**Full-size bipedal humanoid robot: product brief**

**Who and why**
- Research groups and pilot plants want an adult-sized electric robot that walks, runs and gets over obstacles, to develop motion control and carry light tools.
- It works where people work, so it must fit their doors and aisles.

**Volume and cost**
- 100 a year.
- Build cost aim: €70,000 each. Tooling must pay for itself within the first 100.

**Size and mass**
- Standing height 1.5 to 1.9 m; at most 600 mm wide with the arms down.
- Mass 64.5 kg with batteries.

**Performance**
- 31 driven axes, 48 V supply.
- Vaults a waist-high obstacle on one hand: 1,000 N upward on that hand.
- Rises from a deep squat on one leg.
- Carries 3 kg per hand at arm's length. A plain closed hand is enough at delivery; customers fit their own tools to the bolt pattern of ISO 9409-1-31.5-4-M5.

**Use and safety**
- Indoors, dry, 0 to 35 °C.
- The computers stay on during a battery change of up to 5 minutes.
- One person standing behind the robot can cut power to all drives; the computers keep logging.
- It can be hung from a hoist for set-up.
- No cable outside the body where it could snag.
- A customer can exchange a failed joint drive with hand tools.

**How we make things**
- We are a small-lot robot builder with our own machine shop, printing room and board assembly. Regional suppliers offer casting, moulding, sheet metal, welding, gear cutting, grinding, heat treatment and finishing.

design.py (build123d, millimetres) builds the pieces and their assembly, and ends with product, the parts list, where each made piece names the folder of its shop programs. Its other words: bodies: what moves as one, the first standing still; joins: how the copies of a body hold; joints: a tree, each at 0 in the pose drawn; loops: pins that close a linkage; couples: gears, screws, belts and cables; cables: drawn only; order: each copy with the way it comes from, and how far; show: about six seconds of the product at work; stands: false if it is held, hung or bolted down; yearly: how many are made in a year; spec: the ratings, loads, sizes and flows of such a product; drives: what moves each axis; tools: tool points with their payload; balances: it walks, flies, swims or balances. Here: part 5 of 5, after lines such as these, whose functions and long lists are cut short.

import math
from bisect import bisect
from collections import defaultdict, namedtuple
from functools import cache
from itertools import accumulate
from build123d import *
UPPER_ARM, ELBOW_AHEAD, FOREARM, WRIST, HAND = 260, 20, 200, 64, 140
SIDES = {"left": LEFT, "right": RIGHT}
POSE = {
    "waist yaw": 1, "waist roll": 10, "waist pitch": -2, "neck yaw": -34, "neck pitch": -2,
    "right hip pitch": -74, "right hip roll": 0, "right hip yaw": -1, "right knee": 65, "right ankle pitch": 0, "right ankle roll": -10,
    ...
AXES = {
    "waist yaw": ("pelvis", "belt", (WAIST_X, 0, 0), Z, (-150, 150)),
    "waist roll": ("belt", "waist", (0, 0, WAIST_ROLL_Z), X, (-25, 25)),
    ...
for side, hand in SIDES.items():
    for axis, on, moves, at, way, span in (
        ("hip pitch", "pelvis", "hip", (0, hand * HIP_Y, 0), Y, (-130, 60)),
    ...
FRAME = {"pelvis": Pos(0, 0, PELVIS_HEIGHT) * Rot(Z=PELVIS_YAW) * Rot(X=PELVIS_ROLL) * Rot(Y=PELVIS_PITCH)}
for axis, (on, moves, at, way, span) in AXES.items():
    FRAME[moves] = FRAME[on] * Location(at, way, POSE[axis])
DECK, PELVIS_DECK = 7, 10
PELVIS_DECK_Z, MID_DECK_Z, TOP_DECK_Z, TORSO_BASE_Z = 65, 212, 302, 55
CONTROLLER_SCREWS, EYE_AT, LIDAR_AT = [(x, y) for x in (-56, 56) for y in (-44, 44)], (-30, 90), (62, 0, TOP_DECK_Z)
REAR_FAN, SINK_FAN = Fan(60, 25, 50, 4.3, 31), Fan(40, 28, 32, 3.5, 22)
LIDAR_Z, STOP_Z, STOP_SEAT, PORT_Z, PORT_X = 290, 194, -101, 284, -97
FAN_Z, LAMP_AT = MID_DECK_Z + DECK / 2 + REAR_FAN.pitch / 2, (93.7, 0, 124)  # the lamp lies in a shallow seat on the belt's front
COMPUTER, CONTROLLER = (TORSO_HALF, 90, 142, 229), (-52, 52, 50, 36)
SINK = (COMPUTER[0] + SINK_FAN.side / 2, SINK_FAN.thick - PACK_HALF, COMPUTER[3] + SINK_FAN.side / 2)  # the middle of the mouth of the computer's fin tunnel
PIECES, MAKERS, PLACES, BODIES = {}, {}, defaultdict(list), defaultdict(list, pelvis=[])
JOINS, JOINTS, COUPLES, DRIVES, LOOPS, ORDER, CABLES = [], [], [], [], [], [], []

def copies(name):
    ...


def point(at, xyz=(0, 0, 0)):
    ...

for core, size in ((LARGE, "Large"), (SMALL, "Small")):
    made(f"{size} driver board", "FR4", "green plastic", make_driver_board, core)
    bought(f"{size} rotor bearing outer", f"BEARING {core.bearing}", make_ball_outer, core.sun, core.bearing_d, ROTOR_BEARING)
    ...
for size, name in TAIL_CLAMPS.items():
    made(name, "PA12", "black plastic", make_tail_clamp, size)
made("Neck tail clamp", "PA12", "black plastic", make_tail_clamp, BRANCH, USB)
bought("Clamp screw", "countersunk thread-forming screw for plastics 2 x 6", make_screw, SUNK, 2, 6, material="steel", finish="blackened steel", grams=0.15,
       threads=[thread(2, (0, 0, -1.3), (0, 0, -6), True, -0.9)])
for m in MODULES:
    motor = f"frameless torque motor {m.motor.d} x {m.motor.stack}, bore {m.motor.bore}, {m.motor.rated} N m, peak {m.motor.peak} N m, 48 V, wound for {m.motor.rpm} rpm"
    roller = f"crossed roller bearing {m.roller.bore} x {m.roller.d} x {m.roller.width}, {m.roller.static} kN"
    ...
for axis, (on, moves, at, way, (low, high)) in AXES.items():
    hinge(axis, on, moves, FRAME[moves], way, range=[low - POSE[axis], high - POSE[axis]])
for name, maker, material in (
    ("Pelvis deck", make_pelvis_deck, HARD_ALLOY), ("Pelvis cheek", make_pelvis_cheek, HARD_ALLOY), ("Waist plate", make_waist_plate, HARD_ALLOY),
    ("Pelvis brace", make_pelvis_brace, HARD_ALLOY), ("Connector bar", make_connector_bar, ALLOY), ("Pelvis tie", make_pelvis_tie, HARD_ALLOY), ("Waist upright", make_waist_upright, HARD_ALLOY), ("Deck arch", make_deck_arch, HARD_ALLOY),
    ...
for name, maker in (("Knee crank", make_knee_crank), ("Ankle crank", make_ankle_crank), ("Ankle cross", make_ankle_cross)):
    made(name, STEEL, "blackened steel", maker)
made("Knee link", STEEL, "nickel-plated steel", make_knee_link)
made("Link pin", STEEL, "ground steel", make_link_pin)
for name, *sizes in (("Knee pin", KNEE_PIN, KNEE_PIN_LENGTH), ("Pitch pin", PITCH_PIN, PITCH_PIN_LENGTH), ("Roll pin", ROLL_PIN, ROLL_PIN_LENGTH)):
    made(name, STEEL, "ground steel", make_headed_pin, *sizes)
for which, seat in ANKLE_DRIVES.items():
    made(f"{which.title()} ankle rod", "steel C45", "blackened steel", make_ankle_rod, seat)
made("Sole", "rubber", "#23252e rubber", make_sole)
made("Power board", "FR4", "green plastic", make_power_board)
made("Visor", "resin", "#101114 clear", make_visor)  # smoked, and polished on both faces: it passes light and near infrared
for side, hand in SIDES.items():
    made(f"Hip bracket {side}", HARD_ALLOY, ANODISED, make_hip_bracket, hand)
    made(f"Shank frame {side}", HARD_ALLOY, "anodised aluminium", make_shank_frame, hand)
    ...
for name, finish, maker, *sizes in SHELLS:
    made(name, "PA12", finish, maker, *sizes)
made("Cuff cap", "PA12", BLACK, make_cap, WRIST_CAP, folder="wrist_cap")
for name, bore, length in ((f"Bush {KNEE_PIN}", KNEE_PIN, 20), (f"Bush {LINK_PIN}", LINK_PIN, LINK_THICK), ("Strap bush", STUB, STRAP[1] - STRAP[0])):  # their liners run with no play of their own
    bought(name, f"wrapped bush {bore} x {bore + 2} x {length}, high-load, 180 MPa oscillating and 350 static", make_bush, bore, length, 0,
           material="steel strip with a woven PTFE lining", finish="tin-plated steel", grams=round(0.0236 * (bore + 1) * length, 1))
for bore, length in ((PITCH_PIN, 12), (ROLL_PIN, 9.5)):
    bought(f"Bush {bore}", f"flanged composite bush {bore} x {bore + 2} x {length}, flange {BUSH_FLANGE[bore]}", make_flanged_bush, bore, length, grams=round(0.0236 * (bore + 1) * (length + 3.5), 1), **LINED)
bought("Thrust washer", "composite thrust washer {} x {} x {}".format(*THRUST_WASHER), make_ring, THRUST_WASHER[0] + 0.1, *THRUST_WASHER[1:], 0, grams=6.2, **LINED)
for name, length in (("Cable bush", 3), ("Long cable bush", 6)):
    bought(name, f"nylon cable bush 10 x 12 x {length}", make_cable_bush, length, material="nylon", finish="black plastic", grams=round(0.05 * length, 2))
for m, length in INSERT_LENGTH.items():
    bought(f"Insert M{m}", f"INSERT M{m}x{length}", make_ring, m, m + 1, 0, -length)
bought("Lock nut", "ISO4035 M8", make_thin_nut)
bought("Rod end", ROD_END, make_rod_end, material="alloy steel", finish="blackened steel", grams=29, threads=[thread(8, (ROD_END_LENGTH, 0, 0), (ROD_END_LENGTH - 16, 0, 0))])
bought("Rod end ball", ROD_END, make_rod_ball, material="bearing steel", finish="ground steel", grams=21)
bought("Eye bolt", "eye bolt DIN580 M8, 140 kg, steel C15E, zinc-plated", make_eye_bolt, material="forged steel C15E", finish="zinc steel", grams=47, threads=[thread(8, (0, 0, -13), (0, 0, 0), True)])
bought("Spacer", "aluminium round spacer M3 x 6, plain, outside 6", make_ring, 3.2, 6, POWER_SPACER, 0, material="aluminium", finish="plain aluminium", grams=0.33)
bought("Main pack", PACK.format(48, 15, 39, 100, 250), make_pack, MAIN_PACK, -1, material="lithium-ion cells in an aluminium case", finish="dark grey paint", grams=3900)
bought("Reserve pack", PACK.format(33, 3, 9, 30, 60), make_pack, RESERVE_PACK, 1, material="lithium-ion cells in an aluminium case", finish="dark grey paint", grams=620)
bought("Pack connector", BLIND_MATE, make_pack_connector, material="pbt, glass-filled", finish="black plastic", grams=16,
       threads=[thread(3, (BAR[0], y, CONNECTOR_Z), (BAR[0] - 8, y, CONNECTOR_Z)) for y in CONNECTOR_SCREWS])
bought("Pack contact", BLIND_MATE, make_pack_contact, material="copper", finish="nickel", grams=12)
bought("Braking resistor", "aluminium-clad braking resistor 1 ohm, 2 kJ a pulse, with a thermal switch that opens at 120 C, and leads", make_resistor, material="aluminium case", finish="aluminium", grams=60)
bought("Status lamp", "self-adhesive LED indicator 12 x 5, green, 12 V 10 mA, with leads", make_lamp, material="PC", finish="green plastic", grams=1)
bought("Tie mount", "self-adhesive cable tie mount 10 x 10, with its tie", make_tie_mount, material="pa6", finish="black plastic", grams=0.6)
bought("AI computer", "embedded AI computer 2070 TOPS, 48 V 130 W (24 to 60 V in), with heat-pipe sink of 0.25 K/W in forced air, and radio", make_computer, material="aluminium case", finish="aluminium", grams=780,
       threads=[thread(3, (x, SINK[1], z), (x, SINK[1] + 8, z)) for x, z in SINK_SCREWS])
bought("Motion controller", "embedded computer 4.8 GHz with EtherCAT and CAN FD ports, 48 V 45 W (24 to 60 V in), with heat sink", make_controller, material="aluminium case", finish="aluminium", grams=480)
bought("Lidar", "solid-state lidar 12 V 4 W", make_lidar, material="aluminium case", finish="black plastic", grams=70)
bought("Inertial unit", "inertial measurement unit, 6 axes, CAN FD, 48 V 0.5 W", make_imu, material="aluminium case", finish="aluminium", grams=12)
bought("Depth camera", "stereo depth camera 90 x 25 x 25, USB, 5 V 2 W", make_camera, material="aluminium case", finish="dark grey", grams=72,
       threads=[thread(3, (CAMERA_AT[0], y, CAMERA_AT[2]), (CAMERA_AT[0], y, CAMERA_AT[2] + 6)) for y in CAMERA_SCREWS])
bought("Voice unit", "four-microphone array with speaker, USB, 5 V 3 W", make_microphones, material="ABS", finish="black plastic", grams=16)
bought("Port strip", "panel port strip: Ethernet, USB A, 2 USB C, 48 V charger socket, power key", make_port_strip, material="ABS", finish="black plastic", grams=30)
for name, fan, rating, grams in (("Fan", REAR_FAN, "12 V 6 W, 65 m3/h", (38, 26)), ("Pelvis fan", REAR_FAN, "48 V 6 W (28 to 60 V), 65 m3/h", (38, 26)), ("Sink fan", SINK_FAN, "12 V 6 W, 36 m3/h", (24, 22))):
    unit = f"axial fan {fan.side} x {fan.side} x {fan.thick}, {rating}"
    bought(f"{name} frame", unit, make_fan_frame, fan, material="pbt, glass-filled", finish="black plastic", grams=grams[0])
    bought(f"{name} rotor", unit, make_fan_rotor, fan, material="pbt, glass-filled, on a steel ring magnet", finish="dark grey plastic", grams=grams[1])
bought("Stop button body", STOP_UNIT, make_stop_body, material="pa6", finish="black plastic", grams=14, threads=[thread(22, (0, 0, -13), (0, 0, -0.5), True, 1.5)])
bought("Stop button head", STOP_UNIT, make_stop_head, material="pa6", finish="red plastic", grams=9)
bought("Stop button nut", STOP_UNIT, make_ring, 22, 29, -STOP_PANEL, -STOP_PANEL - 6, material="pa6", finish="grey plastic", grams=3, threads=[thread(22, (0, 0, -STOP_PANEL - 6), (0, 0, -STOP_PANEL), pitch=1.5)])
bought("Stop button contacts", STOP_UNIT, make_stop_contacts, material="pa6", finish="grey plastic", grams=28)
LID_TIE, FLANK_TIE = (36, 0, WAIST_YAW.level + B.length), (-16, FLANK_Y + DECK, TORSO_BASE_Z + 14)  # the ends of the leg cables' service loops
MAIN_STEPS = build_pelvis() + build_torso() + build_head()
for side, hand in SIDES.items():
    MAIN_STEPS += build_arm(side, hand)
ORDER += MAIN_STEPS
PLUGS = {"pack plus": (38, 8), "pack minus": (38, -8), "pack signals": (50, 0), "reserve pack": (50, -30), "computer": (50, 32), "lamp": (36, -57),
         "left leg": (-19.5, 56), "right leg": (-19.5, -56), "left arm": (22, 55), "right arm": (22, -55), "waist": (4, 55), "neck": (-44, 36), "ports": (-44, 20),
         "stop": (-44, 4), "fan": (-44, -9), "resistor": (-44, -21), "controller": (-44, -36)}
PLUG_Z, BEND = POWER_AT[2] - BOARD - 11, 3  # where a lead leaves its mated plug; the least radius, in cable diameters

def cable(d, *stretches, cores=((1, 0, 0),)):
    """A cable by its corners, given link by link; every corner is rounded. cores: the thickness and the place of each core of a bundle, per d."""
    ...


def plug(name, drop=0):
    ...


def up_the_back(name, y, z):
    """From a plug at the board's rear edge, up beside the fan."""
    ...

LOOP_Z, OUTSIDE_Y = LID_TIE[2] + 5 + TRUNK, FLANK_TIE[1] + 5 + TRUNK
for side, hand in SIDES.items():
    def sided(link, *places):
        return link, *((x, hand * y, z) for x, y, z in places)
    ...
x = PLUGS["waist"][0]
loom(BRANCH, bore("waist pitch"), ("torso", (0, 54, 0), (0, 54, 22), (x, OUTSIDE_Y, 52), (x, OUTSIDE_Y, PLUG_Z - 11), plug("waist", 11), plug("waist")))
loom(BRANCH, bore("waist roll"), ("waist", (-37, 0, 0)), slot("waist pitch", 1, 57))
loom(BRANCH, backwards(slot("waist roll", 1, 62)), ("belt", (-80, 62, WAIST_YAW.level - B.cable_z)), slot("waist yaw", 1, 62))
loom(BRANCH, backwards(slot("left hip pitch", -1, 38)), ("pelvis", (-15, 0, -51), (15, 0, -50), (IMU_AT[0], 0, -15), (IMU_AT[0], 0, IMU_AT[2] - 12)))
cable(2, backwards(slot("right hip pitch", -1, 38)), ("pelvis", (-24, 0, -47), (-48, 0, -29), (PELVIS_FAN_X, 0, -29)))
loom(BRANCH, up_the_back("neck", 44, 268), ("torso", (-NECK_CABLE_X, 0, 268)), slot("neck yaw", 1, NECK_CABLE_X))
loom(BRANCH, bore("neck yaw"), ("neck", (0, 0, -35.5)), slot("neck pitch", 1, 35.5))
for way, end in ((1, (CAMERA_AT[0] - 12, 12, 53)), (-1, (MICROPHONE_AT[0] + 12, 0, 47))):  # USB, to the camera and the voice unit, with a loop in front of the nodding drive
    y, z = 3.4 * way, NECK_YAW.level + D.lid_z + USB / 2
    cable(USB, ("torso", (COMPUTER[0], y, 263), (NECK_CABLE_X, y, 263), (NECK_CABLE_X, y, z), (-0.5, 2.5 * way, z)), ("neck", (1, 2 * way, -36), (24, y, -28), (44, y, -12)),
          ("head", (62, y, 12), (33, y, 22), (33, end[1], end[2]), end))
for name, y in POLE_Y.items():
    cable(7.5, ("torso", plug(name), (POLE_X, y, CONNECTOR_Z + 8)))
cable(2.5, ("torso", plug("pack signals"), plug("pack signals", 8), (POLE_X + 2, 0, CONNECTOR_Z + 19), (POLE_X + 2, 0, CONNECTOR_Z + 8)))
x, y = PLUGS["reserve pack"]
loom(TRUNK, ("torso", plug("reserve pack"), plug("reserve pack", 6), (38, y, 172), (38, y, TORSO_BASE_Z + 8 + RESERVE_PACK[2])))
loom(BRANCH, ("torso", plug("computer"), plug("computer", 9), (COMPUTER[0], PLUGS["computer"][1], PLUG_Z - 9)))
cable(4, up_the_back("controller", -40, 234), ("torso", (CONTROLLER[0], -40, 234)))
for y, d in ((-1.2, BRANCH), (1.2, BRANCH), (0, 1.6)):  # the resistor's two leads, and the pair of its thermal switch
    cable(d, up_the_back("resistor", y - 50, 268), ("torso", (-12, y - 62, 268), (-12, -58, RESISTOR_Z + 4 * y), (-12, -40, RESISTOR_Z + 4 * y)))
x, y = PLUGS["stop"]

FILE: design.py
for way in (1, -1):  # a pair to each contact
    cable(2, ("torso", (x, y + 2.5 * way, PLUG_Z), (x, y + 2.5 * way, PLUG_Z - 6.5), (STOP_SEAT + 47, y + 5 * way, PLUG_Z - 6.5)))
cable(2, up_the_back("fan", -24, FAN_Z - REAR_FAN.side / 2))
cable(3, ("torso", plug("ports"), plug("ports", 14), (-72, 30, PLUG_Z - 14), (-79, 38, 205), (-79, 38, 255), (-66, 35, 272), (-64, 32, PORT_Z), (PORT_X + 20, 32, PORT_Z)))
x, y = PLUGS["lamp"]

cable(2, ("torso", plug("lamp"), plug("lamp", 8), (x - 4, -OUTSIDE_Y, PLUG_Z - 8), (x - 4, -OUTSIDE_Y, 110), (FLANK_TIE[0] + 7, -OUTSIDE_Y, 84), (FLANK_TIE[0] + 7, -OUTSIDE_Y, 56), (FLANK_TIE[0] + 7, -60, 22)),
      ("belt", (-28, -84, 160), (-3, -84, 124), (42, -65, 124), (54, -34, 124), (80, *LAMP_AT[1:]), LAMP_AT))  # beside the right leg's loop, then under it to the belt's front
cable(3, ("torso", (PORT_X + 20, -20, PORT_Z), (-40, -20, PORT_Z), (-40, -20, MID_DECK_Z + DECK + CONTROLLER[3])))
cable(3, ("torso", (CONTROLLER[1], -20, 238), (COMPUTER[0], -20, 238)))
cable(3, ("torso", (LIDAR_AT[0] + 8, 0, TOP_DECK_Z - 24), (LIDAR_AT[0] + 8, 0, SINK[2] + SINK_FAN.side / 2)))
cable(1.6, ("torso", (SINK[0] - 20, -45, 233), (54.5, -45, 233), (54.5, -24, 224), (COMPUTER[0], -24, 224)))


# ---------------------------------------------------------------- the show
LEG = "hip pitch", "hip roll", "hip yaw", "knee", "ankle pitch", "ankle roll"
ARM = "shoulder pitch", "shoulder roll", "shoulder yaw", "elbow", "forearm twist", "wrist pitch", "wrist roll"
SPINE = "waist yaw", "waist roll", "waist pitch", "neck yaw", "neck pitch"


def towards(seconds, spine, right_leg, left_leg, right_arm, left_arm):
    angles = dict(zip(SPINE, spine))
    for side, values in (("right", right_leg + right_arm), ("left", left_leg + left_arm)):
        angles.update((f"{side} {axis}", value) for axis, value in zip(LEG + ARM, values))
    return {"move": {axis: angle - POSE[axis] for axis, angle in angles.items()}, "seconds": seconds}


SHOW = [
    towards(1.2, (1, 12, 4, -10, 10), (-105, -6, -8, 125, 25, 0), (-100, 14, 12, 132, 35, 8), (19, -39, -40, -37, -8, -5, 1), (-30, 85, 10, -30, 40, 20, 15)),
    towards(1.2, (0, -18, -18, 25, -12), (-95, -8, -15, 75, -12, 10), (-45, 22, 20, 35, -15, -12), (-55, -75, 0, -55, 45, 30, -20), (-65, 55, -20, -75, -45, -30, -20)),
    # Two running strides.
    towards(1.1, (-22, -10, 0, 10, 0), (-100, -4, 0, 110, 15, -8), (10, 12, 0, 70, 40, 0), (40, -28, 10, -85, 0, 0, 0), (-70, 22, -15, -110, 0, 0, 0)),
    towards(1.1, (22, -10, 0, -15, 5), (10, -2, 8, 115, 40, 0), (-100, 10, -8, 70, -10, 8), (-70, -22, 15, -110, -40, -25, 20), (40, 28, -10, -85, 40, 25, 20)),
    towards(0.7, (5, 5, 0, -25, 0), (-85, -1, 0, 115, 10, -5), (-65, 8, 0, 90, 15, 0), (-10, -40, -20, -45, -10, -15, 5), (28, 25, 5, -55, 5, -5, 0)),
    {"move": dict.fromkeys(AXES, 0), "seconds": 0.7},
]

if __name__ == "__main__":
    assembly = Compound(children=[
        *copies("Large driver board"),  # Large driver board
        *copies("Large rotor bearing outer"),  # Large rotor bearing outer
        *copies("Large rotor bearing inner"),  # Large rotor bearing inner
        *copies("Large front bearing outer"),  # Large front bearing outer
        *copies("Large front bearing inner"),  # Large front bearing inner
        *copies("Large rotor key"),  # Large rotor key
        *copies("Large rotor encoder ring"),  # Large rotor encoder ring
        *copies("Large output encoder ring"),  # Large output encoder ring
        *copies("Small driver board"),  # Small driver board
        *copies("Small rotor bearing outer"),  # Small rotor bearing outer
        *copies("Small rotor bearing inner"),  # Small rotor bearing inner
        *copies("Small front bearing outer"),  # Small front bearing outer
        *copies("Small front bearing inner"),  # Small front bearing inner
        *copies("Small rotor key"),  # Small rotor key
        *copies("Small rotor encoder ring"),  # Small rotor encoder ring
        *copies("Small output encoder ring"),  # Small output encoder ring
        *copies("Leg tail clamp"),  # Leg tail clamp
        *copies("Tail clamp"),  # Tail clamp
        *copies("Neck tail clamp"),  # Neck tail clamp
        *copies("Clamp screw"),  # Clamp screw
        *copies("Housing A"),  # Housing A
        *copies("Output flange A"),  # Output flange A
        *copies("Cable tube A"),  # Cable tube A
        *copies("Rotor hub A"),  # Rotor hub A
        *copies("End cap A"),  # End cap A
        *copies("Lid A"),  # Lid A
        *copies("Stator A"),  # Stator A
        *copies("Magnet ring A"),  # Magnet ring A
        *copies("Ring gear A"),  # Ring gear A
        *copies("Output ring gear A"),  # Output ring gear A
        *copies("Sun shaft A"),  # Sun shaft A
        *copies("Clamp ring A"),  # Clamp ring A
        *copies("Output bearing outer A"),  # Output bearing outer A
        *copies("Output bearing inner A"),  # Output bearing inner A
        *copies("Grease seal A"),  # Grease seal A
        *copies("Housing B"),  # Housing B
        *copies("Output flange B"),  # Output flange B
        *copies("Cable tube B"),  # Cable tube B
        *copies("Rotor hub B"),  # Rotor hub B
        *copies("End cap B"),  # End cap B
        *copies("Lid B"),  # Lid B
        *copies("Stator B"),  # Stator B
        *copies("Magnet ring B"),  # Magnet ring B
        *copies("Ring gear B"),  # Ring gear B
        *copies("Output ring gear B"),  # Output ring gear B
        *copies("Sun shaft B"),  # Sun shaft B
        *copies("Clamp ring B"),  # Clamp ring B
        *copies("Output bearing outer B"),  # Output bearing outer B
        *copies("Output bearing inner B"),  # Output bearing inner B
        *copies("Grease seal B"),  # Grease seal B
        *copies("Housing C"),  # Housing C
        *copies("Output flange C"),  # Output flange C
        *copies("Cable tube C"),  # Cable tube C
        *copies("Rotor hub C"),  # Rotor hub C
        *copies("End cap C"),  # End cap C
        *copies("Lid C"),  # Lid C
        *copies("Stator C"),  # Stator C
        *copies("Magnet ring C"),  # Magnet ring C
        *copies("Ring gear C"),  # Ring gear C
        *copies("Output ring gear C"),  # Output ring gear C
        *copies("Sun shaft C"),  # Sun shaft C
        *copies("Pivot lid C"),  # Pivot lid C
        *copies("Pivot bearing outer C"),  # Pivot bearing outer C
        *copies("Pivot bearing inner C"),  # Pivot bearing inner C
        *copies("Clamp ring C"),  # Clamp ring C
        *copies("Output bearing outer C"),  # Output bearing outer C
        *copies("Output bearing inner C"),  # Output bearing inner C
        *copies("Grease seal C"),  # Grease seal C
        *copies("Housing D"),  # Housing D
        *copies("Output flange D"),  # Output flange D
        *copies("Cable tube D"),  # Cable tube D
        *copies("Rotor hub D"),  # Rotor hub D
        *copies("End cap D"),  # End cap D
        *copies("Lid D"),  # Lid D
        *copies("Stator D"),  # Stator D
        *copies("Magnet ring D"),  # Magnet ring D
        *copies("Ring gear D"),  # Ring gear D
        *copies("Output ring gear D"),  # Output ring gear D
        *copies("Sun shaft D"),  # Sun shaft D
        *copies("Pivot lid D"),  # Pivot lid D
        *copies("Pivot bearing outer D"),  # Pivot bearing outer D
        *copies("Pivot bearing inner D"),  # Pivot bearing inner D
        *copies("Clamp ring D"),  # Clamp ring D
        *copies("Output bearing outer D"),  # Output bearing outer D
        *copies("Output bearing inner D"),  # Output bearing inner D
        *copies("Grease seal D"),  # Grease seal D
        *copies("Housing E"),  # Housing E
        *copies("Output flange E"),  # Output flange E
        *copies("Cable tube E"),  # Cable tube E
        *copies("Rotor hub E"),  # Rotor hub E
        *copies("End cap E"),  # End cap E
        *copies("Lid E"),  # Lid E
        *copies("Stator E"),  # Stator E
        *copies("Magnet ring E"),  # Magnet ring E
        *copies("Ring gear E"),  # Ring gear E
        *copies("Output ring gear E"),  # Output ring gear E
        *copies("Sun shaft E"),  # Sun shaft E
        *copies("Housing F"),  # Housing F
        *copies("Output flange F"),  # Output flange F
        *copies("Cable tube F"),  # Cable tube F
        *copies("Rotor hub F"),  # Rotor hub F
        *copies("End cap F"),  # End cap F
        *copies("Lid F"),  # Lid F
        *copies("Stator F"),  # Stator F
        *copies("Magnet ring F"),  # Magnet ring F
        *copies("Ring gear F"),  # Ring gear F
        *copies("Output ring gear F"),  # Output ring gear F
        *copies("Sun shaft F"),  # Sun shaft F
        *copies("Clamp ring F"),  # Clamp ring F
        *copies("Output bearing outer F"),  # Output bearing outer F
        *copies("Output bearing inner F"),  # Output bearing inner F
        *copies("Grease seal F"),  # Grease seal F
        *copies("Housing G"),  # Housing G
        *copies("Output flange G"),  # Output flange G
        *copies("Cable tube G"),  # Cable tube G
        *copies("Rotor hub G"),  # Rotor hub G
        *copies("End cap G"),  # End cap G
        *copies("Lid G"),  # Lid G
        *copies("Stator G"),  # Stator G
        *copies("Magnet ring G"),  # Magnet ring G
        *copies("Ring gear G"),  # Ring gear G
        *copies("Output ring gear G"),  # Output ring gear G
        *copies("Sun shaft G"),  # Sun shaft G
        *copies("Pelvis deck"),  # Pelvis deck
        *copies("Pelvis cheek"),  # Pelvis cheek
        *copies("Waist plate"),  # Waist plate
        *copies("Pelvis brace"),  # Pelvis brace
        *copies("Connector bar"),  # Connector bar
        *copies("Pelvis tie"),  # Pelvis tie
        *copies("Waist upright"),  # Waist upright
        *copies("Deck arch"),  # Deck arch
        *copies("Waist yoke"),  # Waist yoke
        *copies("Torso base"),  # Torso base
        *copies("Torso flank"),  # Torso flank
        *copies("Mid deck"),  # Mid deck
        *copies("Top deck"),  # Top deck
        *copies("Shoulder plate"),  # Shoulder plate
        *copies("Neck bracket"),  # Neck bracket
        *copies("Head carrier"),  # Head carrier
        *copies("Hip fork"),  # Hip fork
        *copies("Thigh frame"),  # Thigh frame
        *copies("Ankle block"),  # Ankle block
        *copies("Foot plate"),  # Foot plate
        *copies("Shoulder bracket"),  # Shoulder bracket
        *copies("Shoulder fork"),  # Shoulder fork
        *copies("Upper arm frame"),  # Upper arm frame
        *copies("Elbow fork"),  # Elbow fork
        *copies("Forearm frame"),  # Forearm frame
        *copies("Wrist frame"),  # Wrist frame
        *copies("Hand bracket"),  # Hand bracket
        *copies("Elbow cheek"),  # Elbow cheek
        *copies("Forearm cheek"),  # Forearm cheek
        *copies("Knee crank"),  # Knee crank
        *copies("Ankle crank"),  # Ankle crank
        *copies("Ankle cross"),  # Ankle cross
        *copies("Knee link"),  # Knee link
        *copies("Link pin"),  # Link pin
        *copies("Knee pin"),  # Knee pin
        *copies("Pitch pin"),  # Pitch pin
        *copies("Roll pin"),  # Roll pin
        *copies("Upper ankle rod"),  # Upper ankle rod
        *copies("Lower ankle rod"),  # Lower ankle rod
        *copies("Sole"),  # Sole
        *copies("Power board"),  # Power board
        *copies("Visor"),  # Visor
        *copies("Hip bracket left"),  # Hip bracket left
        *copies("Shank frame left"),  # Shank frame left
        *copies("Knee cheek left"),  # Knee cheek left
        *copies("Knee strap left"),  # Knee strap left
        *copies("Hip bracket right"),  # Hip bracket right
        *copies("Shank frame right"),  # Shank frame right
        *copies("Knee cheek right"),  # Knee cheek right
        *copies("Knee strap right"),  # Knee strap right
        *copies("Collar"),  # Collar
        *copies("Battery door"),  # Battery door
        *copies("Belt front"),  # Belt front
        *copies("Knee pad"),  # Knee pad
        *copies("Shoe"),  # Shoe
        *copies("Cuff"),  # Cuff
        *copies("Knee cap"),  # Knee cap
        *copies("Knee drive cap"),  # Knee drive cap
        *copies("Shoulder cap"),  # Shoulder cap
        *copies("Elbow cap"),  # Elbow cap
        *copies("Wrist cap"),  # Wrist cap
        *copies("Forearm knob"),  # Forearm knob
        *copies("Head shell front"),  # Head shell front
        *copies("Chest shell front"),  # Chest shell front
        *copies("Abdomen front"),  # Abdomen front
        *copies("Pelvis shell front"),  # Pelvis shell front
        *copies("Hip fork shell front"),  # Hip fork shell front
        *copies("Shoulder cover front"),  # Shoulder cover front
        *copies("Shoulder fork shell front"),  # Shoulder fork shell front
        *copies("Head shell rear"),  # Head shell rear
        *copies("Chest shell rear"),  # Chest shell rear
        *copies("Abdomen rear"),  # Abdomen rear
        *copies("Pelvis shell rear"),  # Pelvis shell rear
        *copies("Hip fork shell rear"),  # Hip fork shell rear
        *copies("Shoulder cover rear"),  # Shoulder cover rear
        *copies("Shoulder fork shell rear"),  # Shoulder fork shell rear
        *copies("Side panel left"),  # Side panel left
        *copies("Belt left"),  # Belt left
        *copies("Calf cover left"),  # Calf cover left
        *copies("Fist left"),  # Fist left
        *copies("Upper arm shell left"),  # Upper arm shell left
        *copies("Elbow shell left"),  # Elbow shell left
        *copies("Forearm shell left"),  # Forearm shell left
        *copies("Wrist shell left"),  # Wrist shell left
        *copies("Hip cover left front"),  # Hip cover left front
        *copies("Hip cover left rear"),  # Hip cover left rear
        *copies("Thigh shell left outer"),  # Thigh shell left outer
        *copies("Shank shell left outer"),  # Shank shell left outer
        *copies("Thigh shell left inner"),  # Thigh shell left inner
        *copies("Shank shell left inner"),  # Shank shell left inner
        *copies("Side panel right"),  # Side panel right
        *copies("Belt right"),  # Belt right
        *copies("Calf cover right"),  # Calf cover right
        *copies("Fist right"),  # Fist right
        *copies("Upper arm shell right"),  # Upper arm shell right
        *copies("Elbow shell right"),  # Elbow shell right
        *copies("Forearm shell right"),  # Forearm shell right
        *copies("Wrist shell right"),  # Wrist shell right
        *copies("Hip cover right front"),  # Hip cover right front
        *copies("Hip cover right rear"),  # Hip cover right rear
        *copies("Thigh shell right outer"),  # Thigh shell right outer
        *copies("Shank shell right outer"),  # Shank shell right outer
        *copies("Thigh shell right inner"),  # Thigh shell right inner
        *copies("Shank shell right inner"),  # Shank shell right inner
        *copies("Cuff cap"),  # Cuff cap
        *copies("Bush 16"),  # Bush 16
        *copies("Bush 20"),  # Bush 20
        *copies("Strap bush"),  # Strap bush
        *copies("Bush 10"),  # Bush 10
        *copies("Bush 8"),  # Bush 8
        *copies("Thrust washer"),  # Thrust washer
        *copies("Cable bush"),  # Cable bush
        *copies("Long cable bush"),  # Long cable bush
        *copies("Insert M3"),  # Insert M3
        *copies("Lock nut"),  # Lock nut
        *copies("Rod end"),  # Rod end
        *copies("Rod end ball"),  # Rod end ball
        *copies("Eye bolt"),  # Eye bolt
        *copies("Spacer"),  # Spacer
        *copies("Main pack"),  # Main pack
        *copies("Reserve pack"),  # Reserve pack
        *copies("Pack connector"),  # Pack connector
        *copies("Pack contact"),  # Pack contact
        *copies("Braking resistor"),  # Braking resistor
        *copies("Status lamp"),  # Status lamp
        *copies("Tie mount"),  # Tie mount
        *copies("AI computer"),  # AI computer
        *copies("Motion controller"),  # Motion controller
        *copies("Lidar"),  # Lidar
        *copies("Inertial unit"),  # Inertial unit
        *copies("Depth camera"),  # Depth camera
        *copies("Voice unit"),  # Voice unit
        *copies("Port strip"),  # Port strip
        *copies("Fan frame"),  # Fan frame
        *copies("Fan rotor"),  # Fan rotor
        *copies("Pelvis fan frame"),  # Pelvis fan frame
        *copies("Pelvis fan rotor"),  # Pelvis fan rotor
        *copies("Sink fan frame"),  # Sink fan frame
        *copies("Sink fan rotor"),  # Sink fan rotor
        *copies("Stop button body"),  # Stop button body
        *copies("Stop button head"),  # Stop button head
        *copies("Stop button nut"),  # Stop button nut
        *copies("Stop button contacts"),  # Stop button contacts
        *copies("Countersunk screw M5x16"),  # Countersunk screw M5x16
        *copies("Dowel 4x12"),  # Dowel 4x12
        *copies("Dowel 4x18"),  # Dowel 4x18
        *copies("Countersunk screw M3x10"),  # Countersunk screw M3x10
        *copies("Cap screw M2x6"),  # Cap screw M2x6
        *copies("Button screw M3x6"),  # Button screw M3x6
        *copies("Countersunk screw M4x16"),  # Countersunk screw M4x16
        *copies("Countersunk screw M4x14"),  # Countersunk screw M4x14
        *copies("Button screw M5x25"),  # Button screw M5x25
        *copies("Cap screw M5x22"),  # Cap screw M5x22
        *copies("Countersunk screw M5x25"),  # Countersunk screw M5x25
        *copies("Cap screw M3x8"),  # Cap screw M3x8
        *copies("Dowel 5x16"),  # Dowel 5x16
        *copies("Dowel 5x18"),  # Dowel 5x18
        *copies("Cap screw M5x16"),  # Cap screw M5x16
        *copies("Button screw M5x16"),  # Button screw M5x16
        *copies("Dowel 5x12"),  # Dowel 5x12
        *copies("Countersunk screw M5x12"),  # Countersunk screw M5x12
        *copies("Countersunk screw M4x12"),  # Countersunk screw M4x12
        *copies("Cap screw M3x30"),  # Cap screw M3x30
        *copies("Dowel 3x8"),  # Dowel 3x8
        *copies("Countersunk screw M3x8"),  # Countersunk screw M3x8
        *copies("Cap screw M4x20"),  # Cap screw M4x20
        *copies("Countersunk screw M6x25"),  # Countersunk screw M6x25
        *copies("Dowel 3x16"),  # Dowel 3x16
        *copies("Cap screw M4x12"),  # Cap screw M4x12
        *copies("Button screw M8x25"),  # Button screw M8x25
        *copies("Button screw M8x30"),  # Button screw M8x30
        *copies("Countersunk screw M3x12"),  # Countersunk screw M3x12
        *copies("Countersunk screw M6x16"),  # Countersunk screw M6x16
        *copies("Dowel 5x14"),  # Dowel 5x14
        *copies("Countersunk screw M6x40"),  # Countersunk screw M6x40
        *copies("Countersunk screw M5x45"),  # Countersunk screw M5x45
        *copies("Cap screw M6x30"),  # Cap screw M6x30
        *copies("Countersunk screw M5x20"),  # Countersunk screw M5x20
        *copies("Countersunk screw M6x35"),  # Countersunk screw M6x35
        *copies("Cap screw M3x14"),  # Cap screw M3x14
        *copies("Cap screw M4x14"),  # Cap screw M4x14
        *copies("Dowel 2x6"),  # Dowel 2x6
        *copies("Dowel 3x10"),  # Dowel 3x10
        *copies("Cap screw M3x12"),  # Cap screw M3x12
        *copies("Cap screw M4x8"),  # Cap screw M4x8
        *copies("Cap screw M3x35"),  # Cap screw M3x35
        *copies("Cap screw M5x25"),  # Cap screw M5x25
        *copies("Cap screw M3x16"),  # Cap screw M3x16
        *copies("Cap screw M2.5x8"),  # Cap screw M2.5x8
        *copies("Cap screw M2.5x10"),  # Cap screw M2.5x10
        *copies("Countersunk screw M3x22"),  # Countersunk screw M3x22
        *copies("Dowel 2.5x16"),  # Dowel 2.5x16
        *copies("Cap screw M2.5x20"),  # Cap screw M2.5x20
        *copies("Countersunk screw M3x16"),  # Countersunk screw M3x16
        *copies("Cap screw M3x25"),  # Cap screw M3x25
        *copies("Cap screw M5x20"),  # Cap screw M5x20
        *copies("Cap screw M5x30"),  # Cap screw M5x30
        *copies("Cap screw M4x25"),  # Cap screw M4x25
        *copies("Countersunk screw M5x35"),  # Countersunk screw M5x35
    ])

product = {
    "name": "Full-size bipedal humanoid robot",
    "yearly": 100,
    "pieces": PIECES,
    "bodies": BODIES,
    "joins": JOINS,
    "joints": JOINTS,
    "loops": LOOPS,
    "couples": COUPLES,
    "drives": DRIVES,
    # the fists are rigid and grip nothing: the payload is what an arm carries at that place, on a working hand
    "tools": [{"on": f"Fist {side}-1", "at": point(FRAME[f"{side} hand"], (0, 0, -100)), "payload_kg": 3} for side in SIDES],
    "balances": True,
    "stands": False,
    # Rails: +48V_ON, from the 15 Ah pack (39 to 54.6 V; 100 A, 250 A for 2 s) through its blind-mate connector, two cores of 16 mm2 and four shunts, for the two computers (4 A) and the main switch.
    #   The motion controller gets the shunts' reading, and holds the drives' sum under 240 A. The 3 Ah reserve (33 V, 30 A) is always on the same rail, behind an ideal diode:
    #   it takes over without a gap when the main pack is pulled or its protection opens, and the drives are then held to 30 A, to stand or crouch. A step-down converter keeps it at 37 V.
    #   +48V, the drives' bus, behind the main switch. From 57 V on a chopper puts the 1 ohm braking resistor across it, through a 12.5 A fuse;
    #   the supervisor watches the chopper, and the resistor's thermal switch lies in the stop button's first loop.
    #   +12V, 1 A, from the power board's converter, for the rear fan, the lamp, the chopper, the isolated supply of the switches' gates and the supervisor's 3.3 V.
    #   The AI computer gives the lidar 12 V 0.4 A, its sink fan 12 V 0.5 A, and the camera and the voice unit 5 V by a USB cable each. Each driver board makes its own 8 V and 3.3 V.
    # Motors: each is soldered to the driver board in its own module. Large board: A, 43 A lasting and 120 A peak in a phase, of which it draws 60 A at most from the bus;
    #   B, 44 A peak; F, 39 A. Small board: C, 19 A peak; D, E and G, 14 A. The rotor's and the output's encoder are chips on that board. There are no brakes.
    # Chains, each two PTFE power cores and a CAN FD pair, which every board passes on. A board has a keyed side-entry socket at its rim (of the XT60 size on the large board), and a soldered tail
    #   that is clamped to the lid and threaded through the hollow shaft before its plug is put on; where two tails meet (hip roll and yaw, twist and wrist pitch) they have an inline plug.
    #   Leg, 4 mm2 behind a 40 A time-lag fuse, which bears the 130 A of a push-off for its 0.2 s: hip pitch, hip roll, hip yaw, knee;
    #   from the knee board's second socket, 1.5 mm2 behind that board's 20 A fuse: upper and lower ankle drive. The inertial unit hangs on that socket of the left hip pitch board,
    #   and the pelvis fan (48 V) on that of the right.
    #   Arm, 1.5 mm2, 20 A: shoulder pitch, roll, yaw, elbow, twist, wrist pitch, roll. Waist, 1.5 mm2, 20 A: pitch, roll, yaw. Neck, 1.5 mm2, 5 A: yaw, pitch.
    # The motion controller's cable brings it 48 V, the six CAN pairs and the supervisor's serial line. The rear fan, the lamp, the braking resistor,
    #   and the port strip's charger socket and power key have a plug each on the power board.
    # The main switch is two banks of three transistors in series, and each contact of the stop button enables one: either cuts +48V to every drive, and leaves the computers on.
    #   The supervisor proves both banks before each start, and starts again only on the power key. A long press on that key switches both packs off.
    "cables": CABLES,
    "order": ORDER,
    "show": SHOW,
    "spec": {
        "grams": 64500, "volts": 48,
        "loads": [{"on": "Fist right-1", "newtons": 1000, "way": [0, 0, 1], "at": point(FRAME["right hand"], (0, 0, -HAND))}],  # the box's push in the vault, an estimate
    },
}
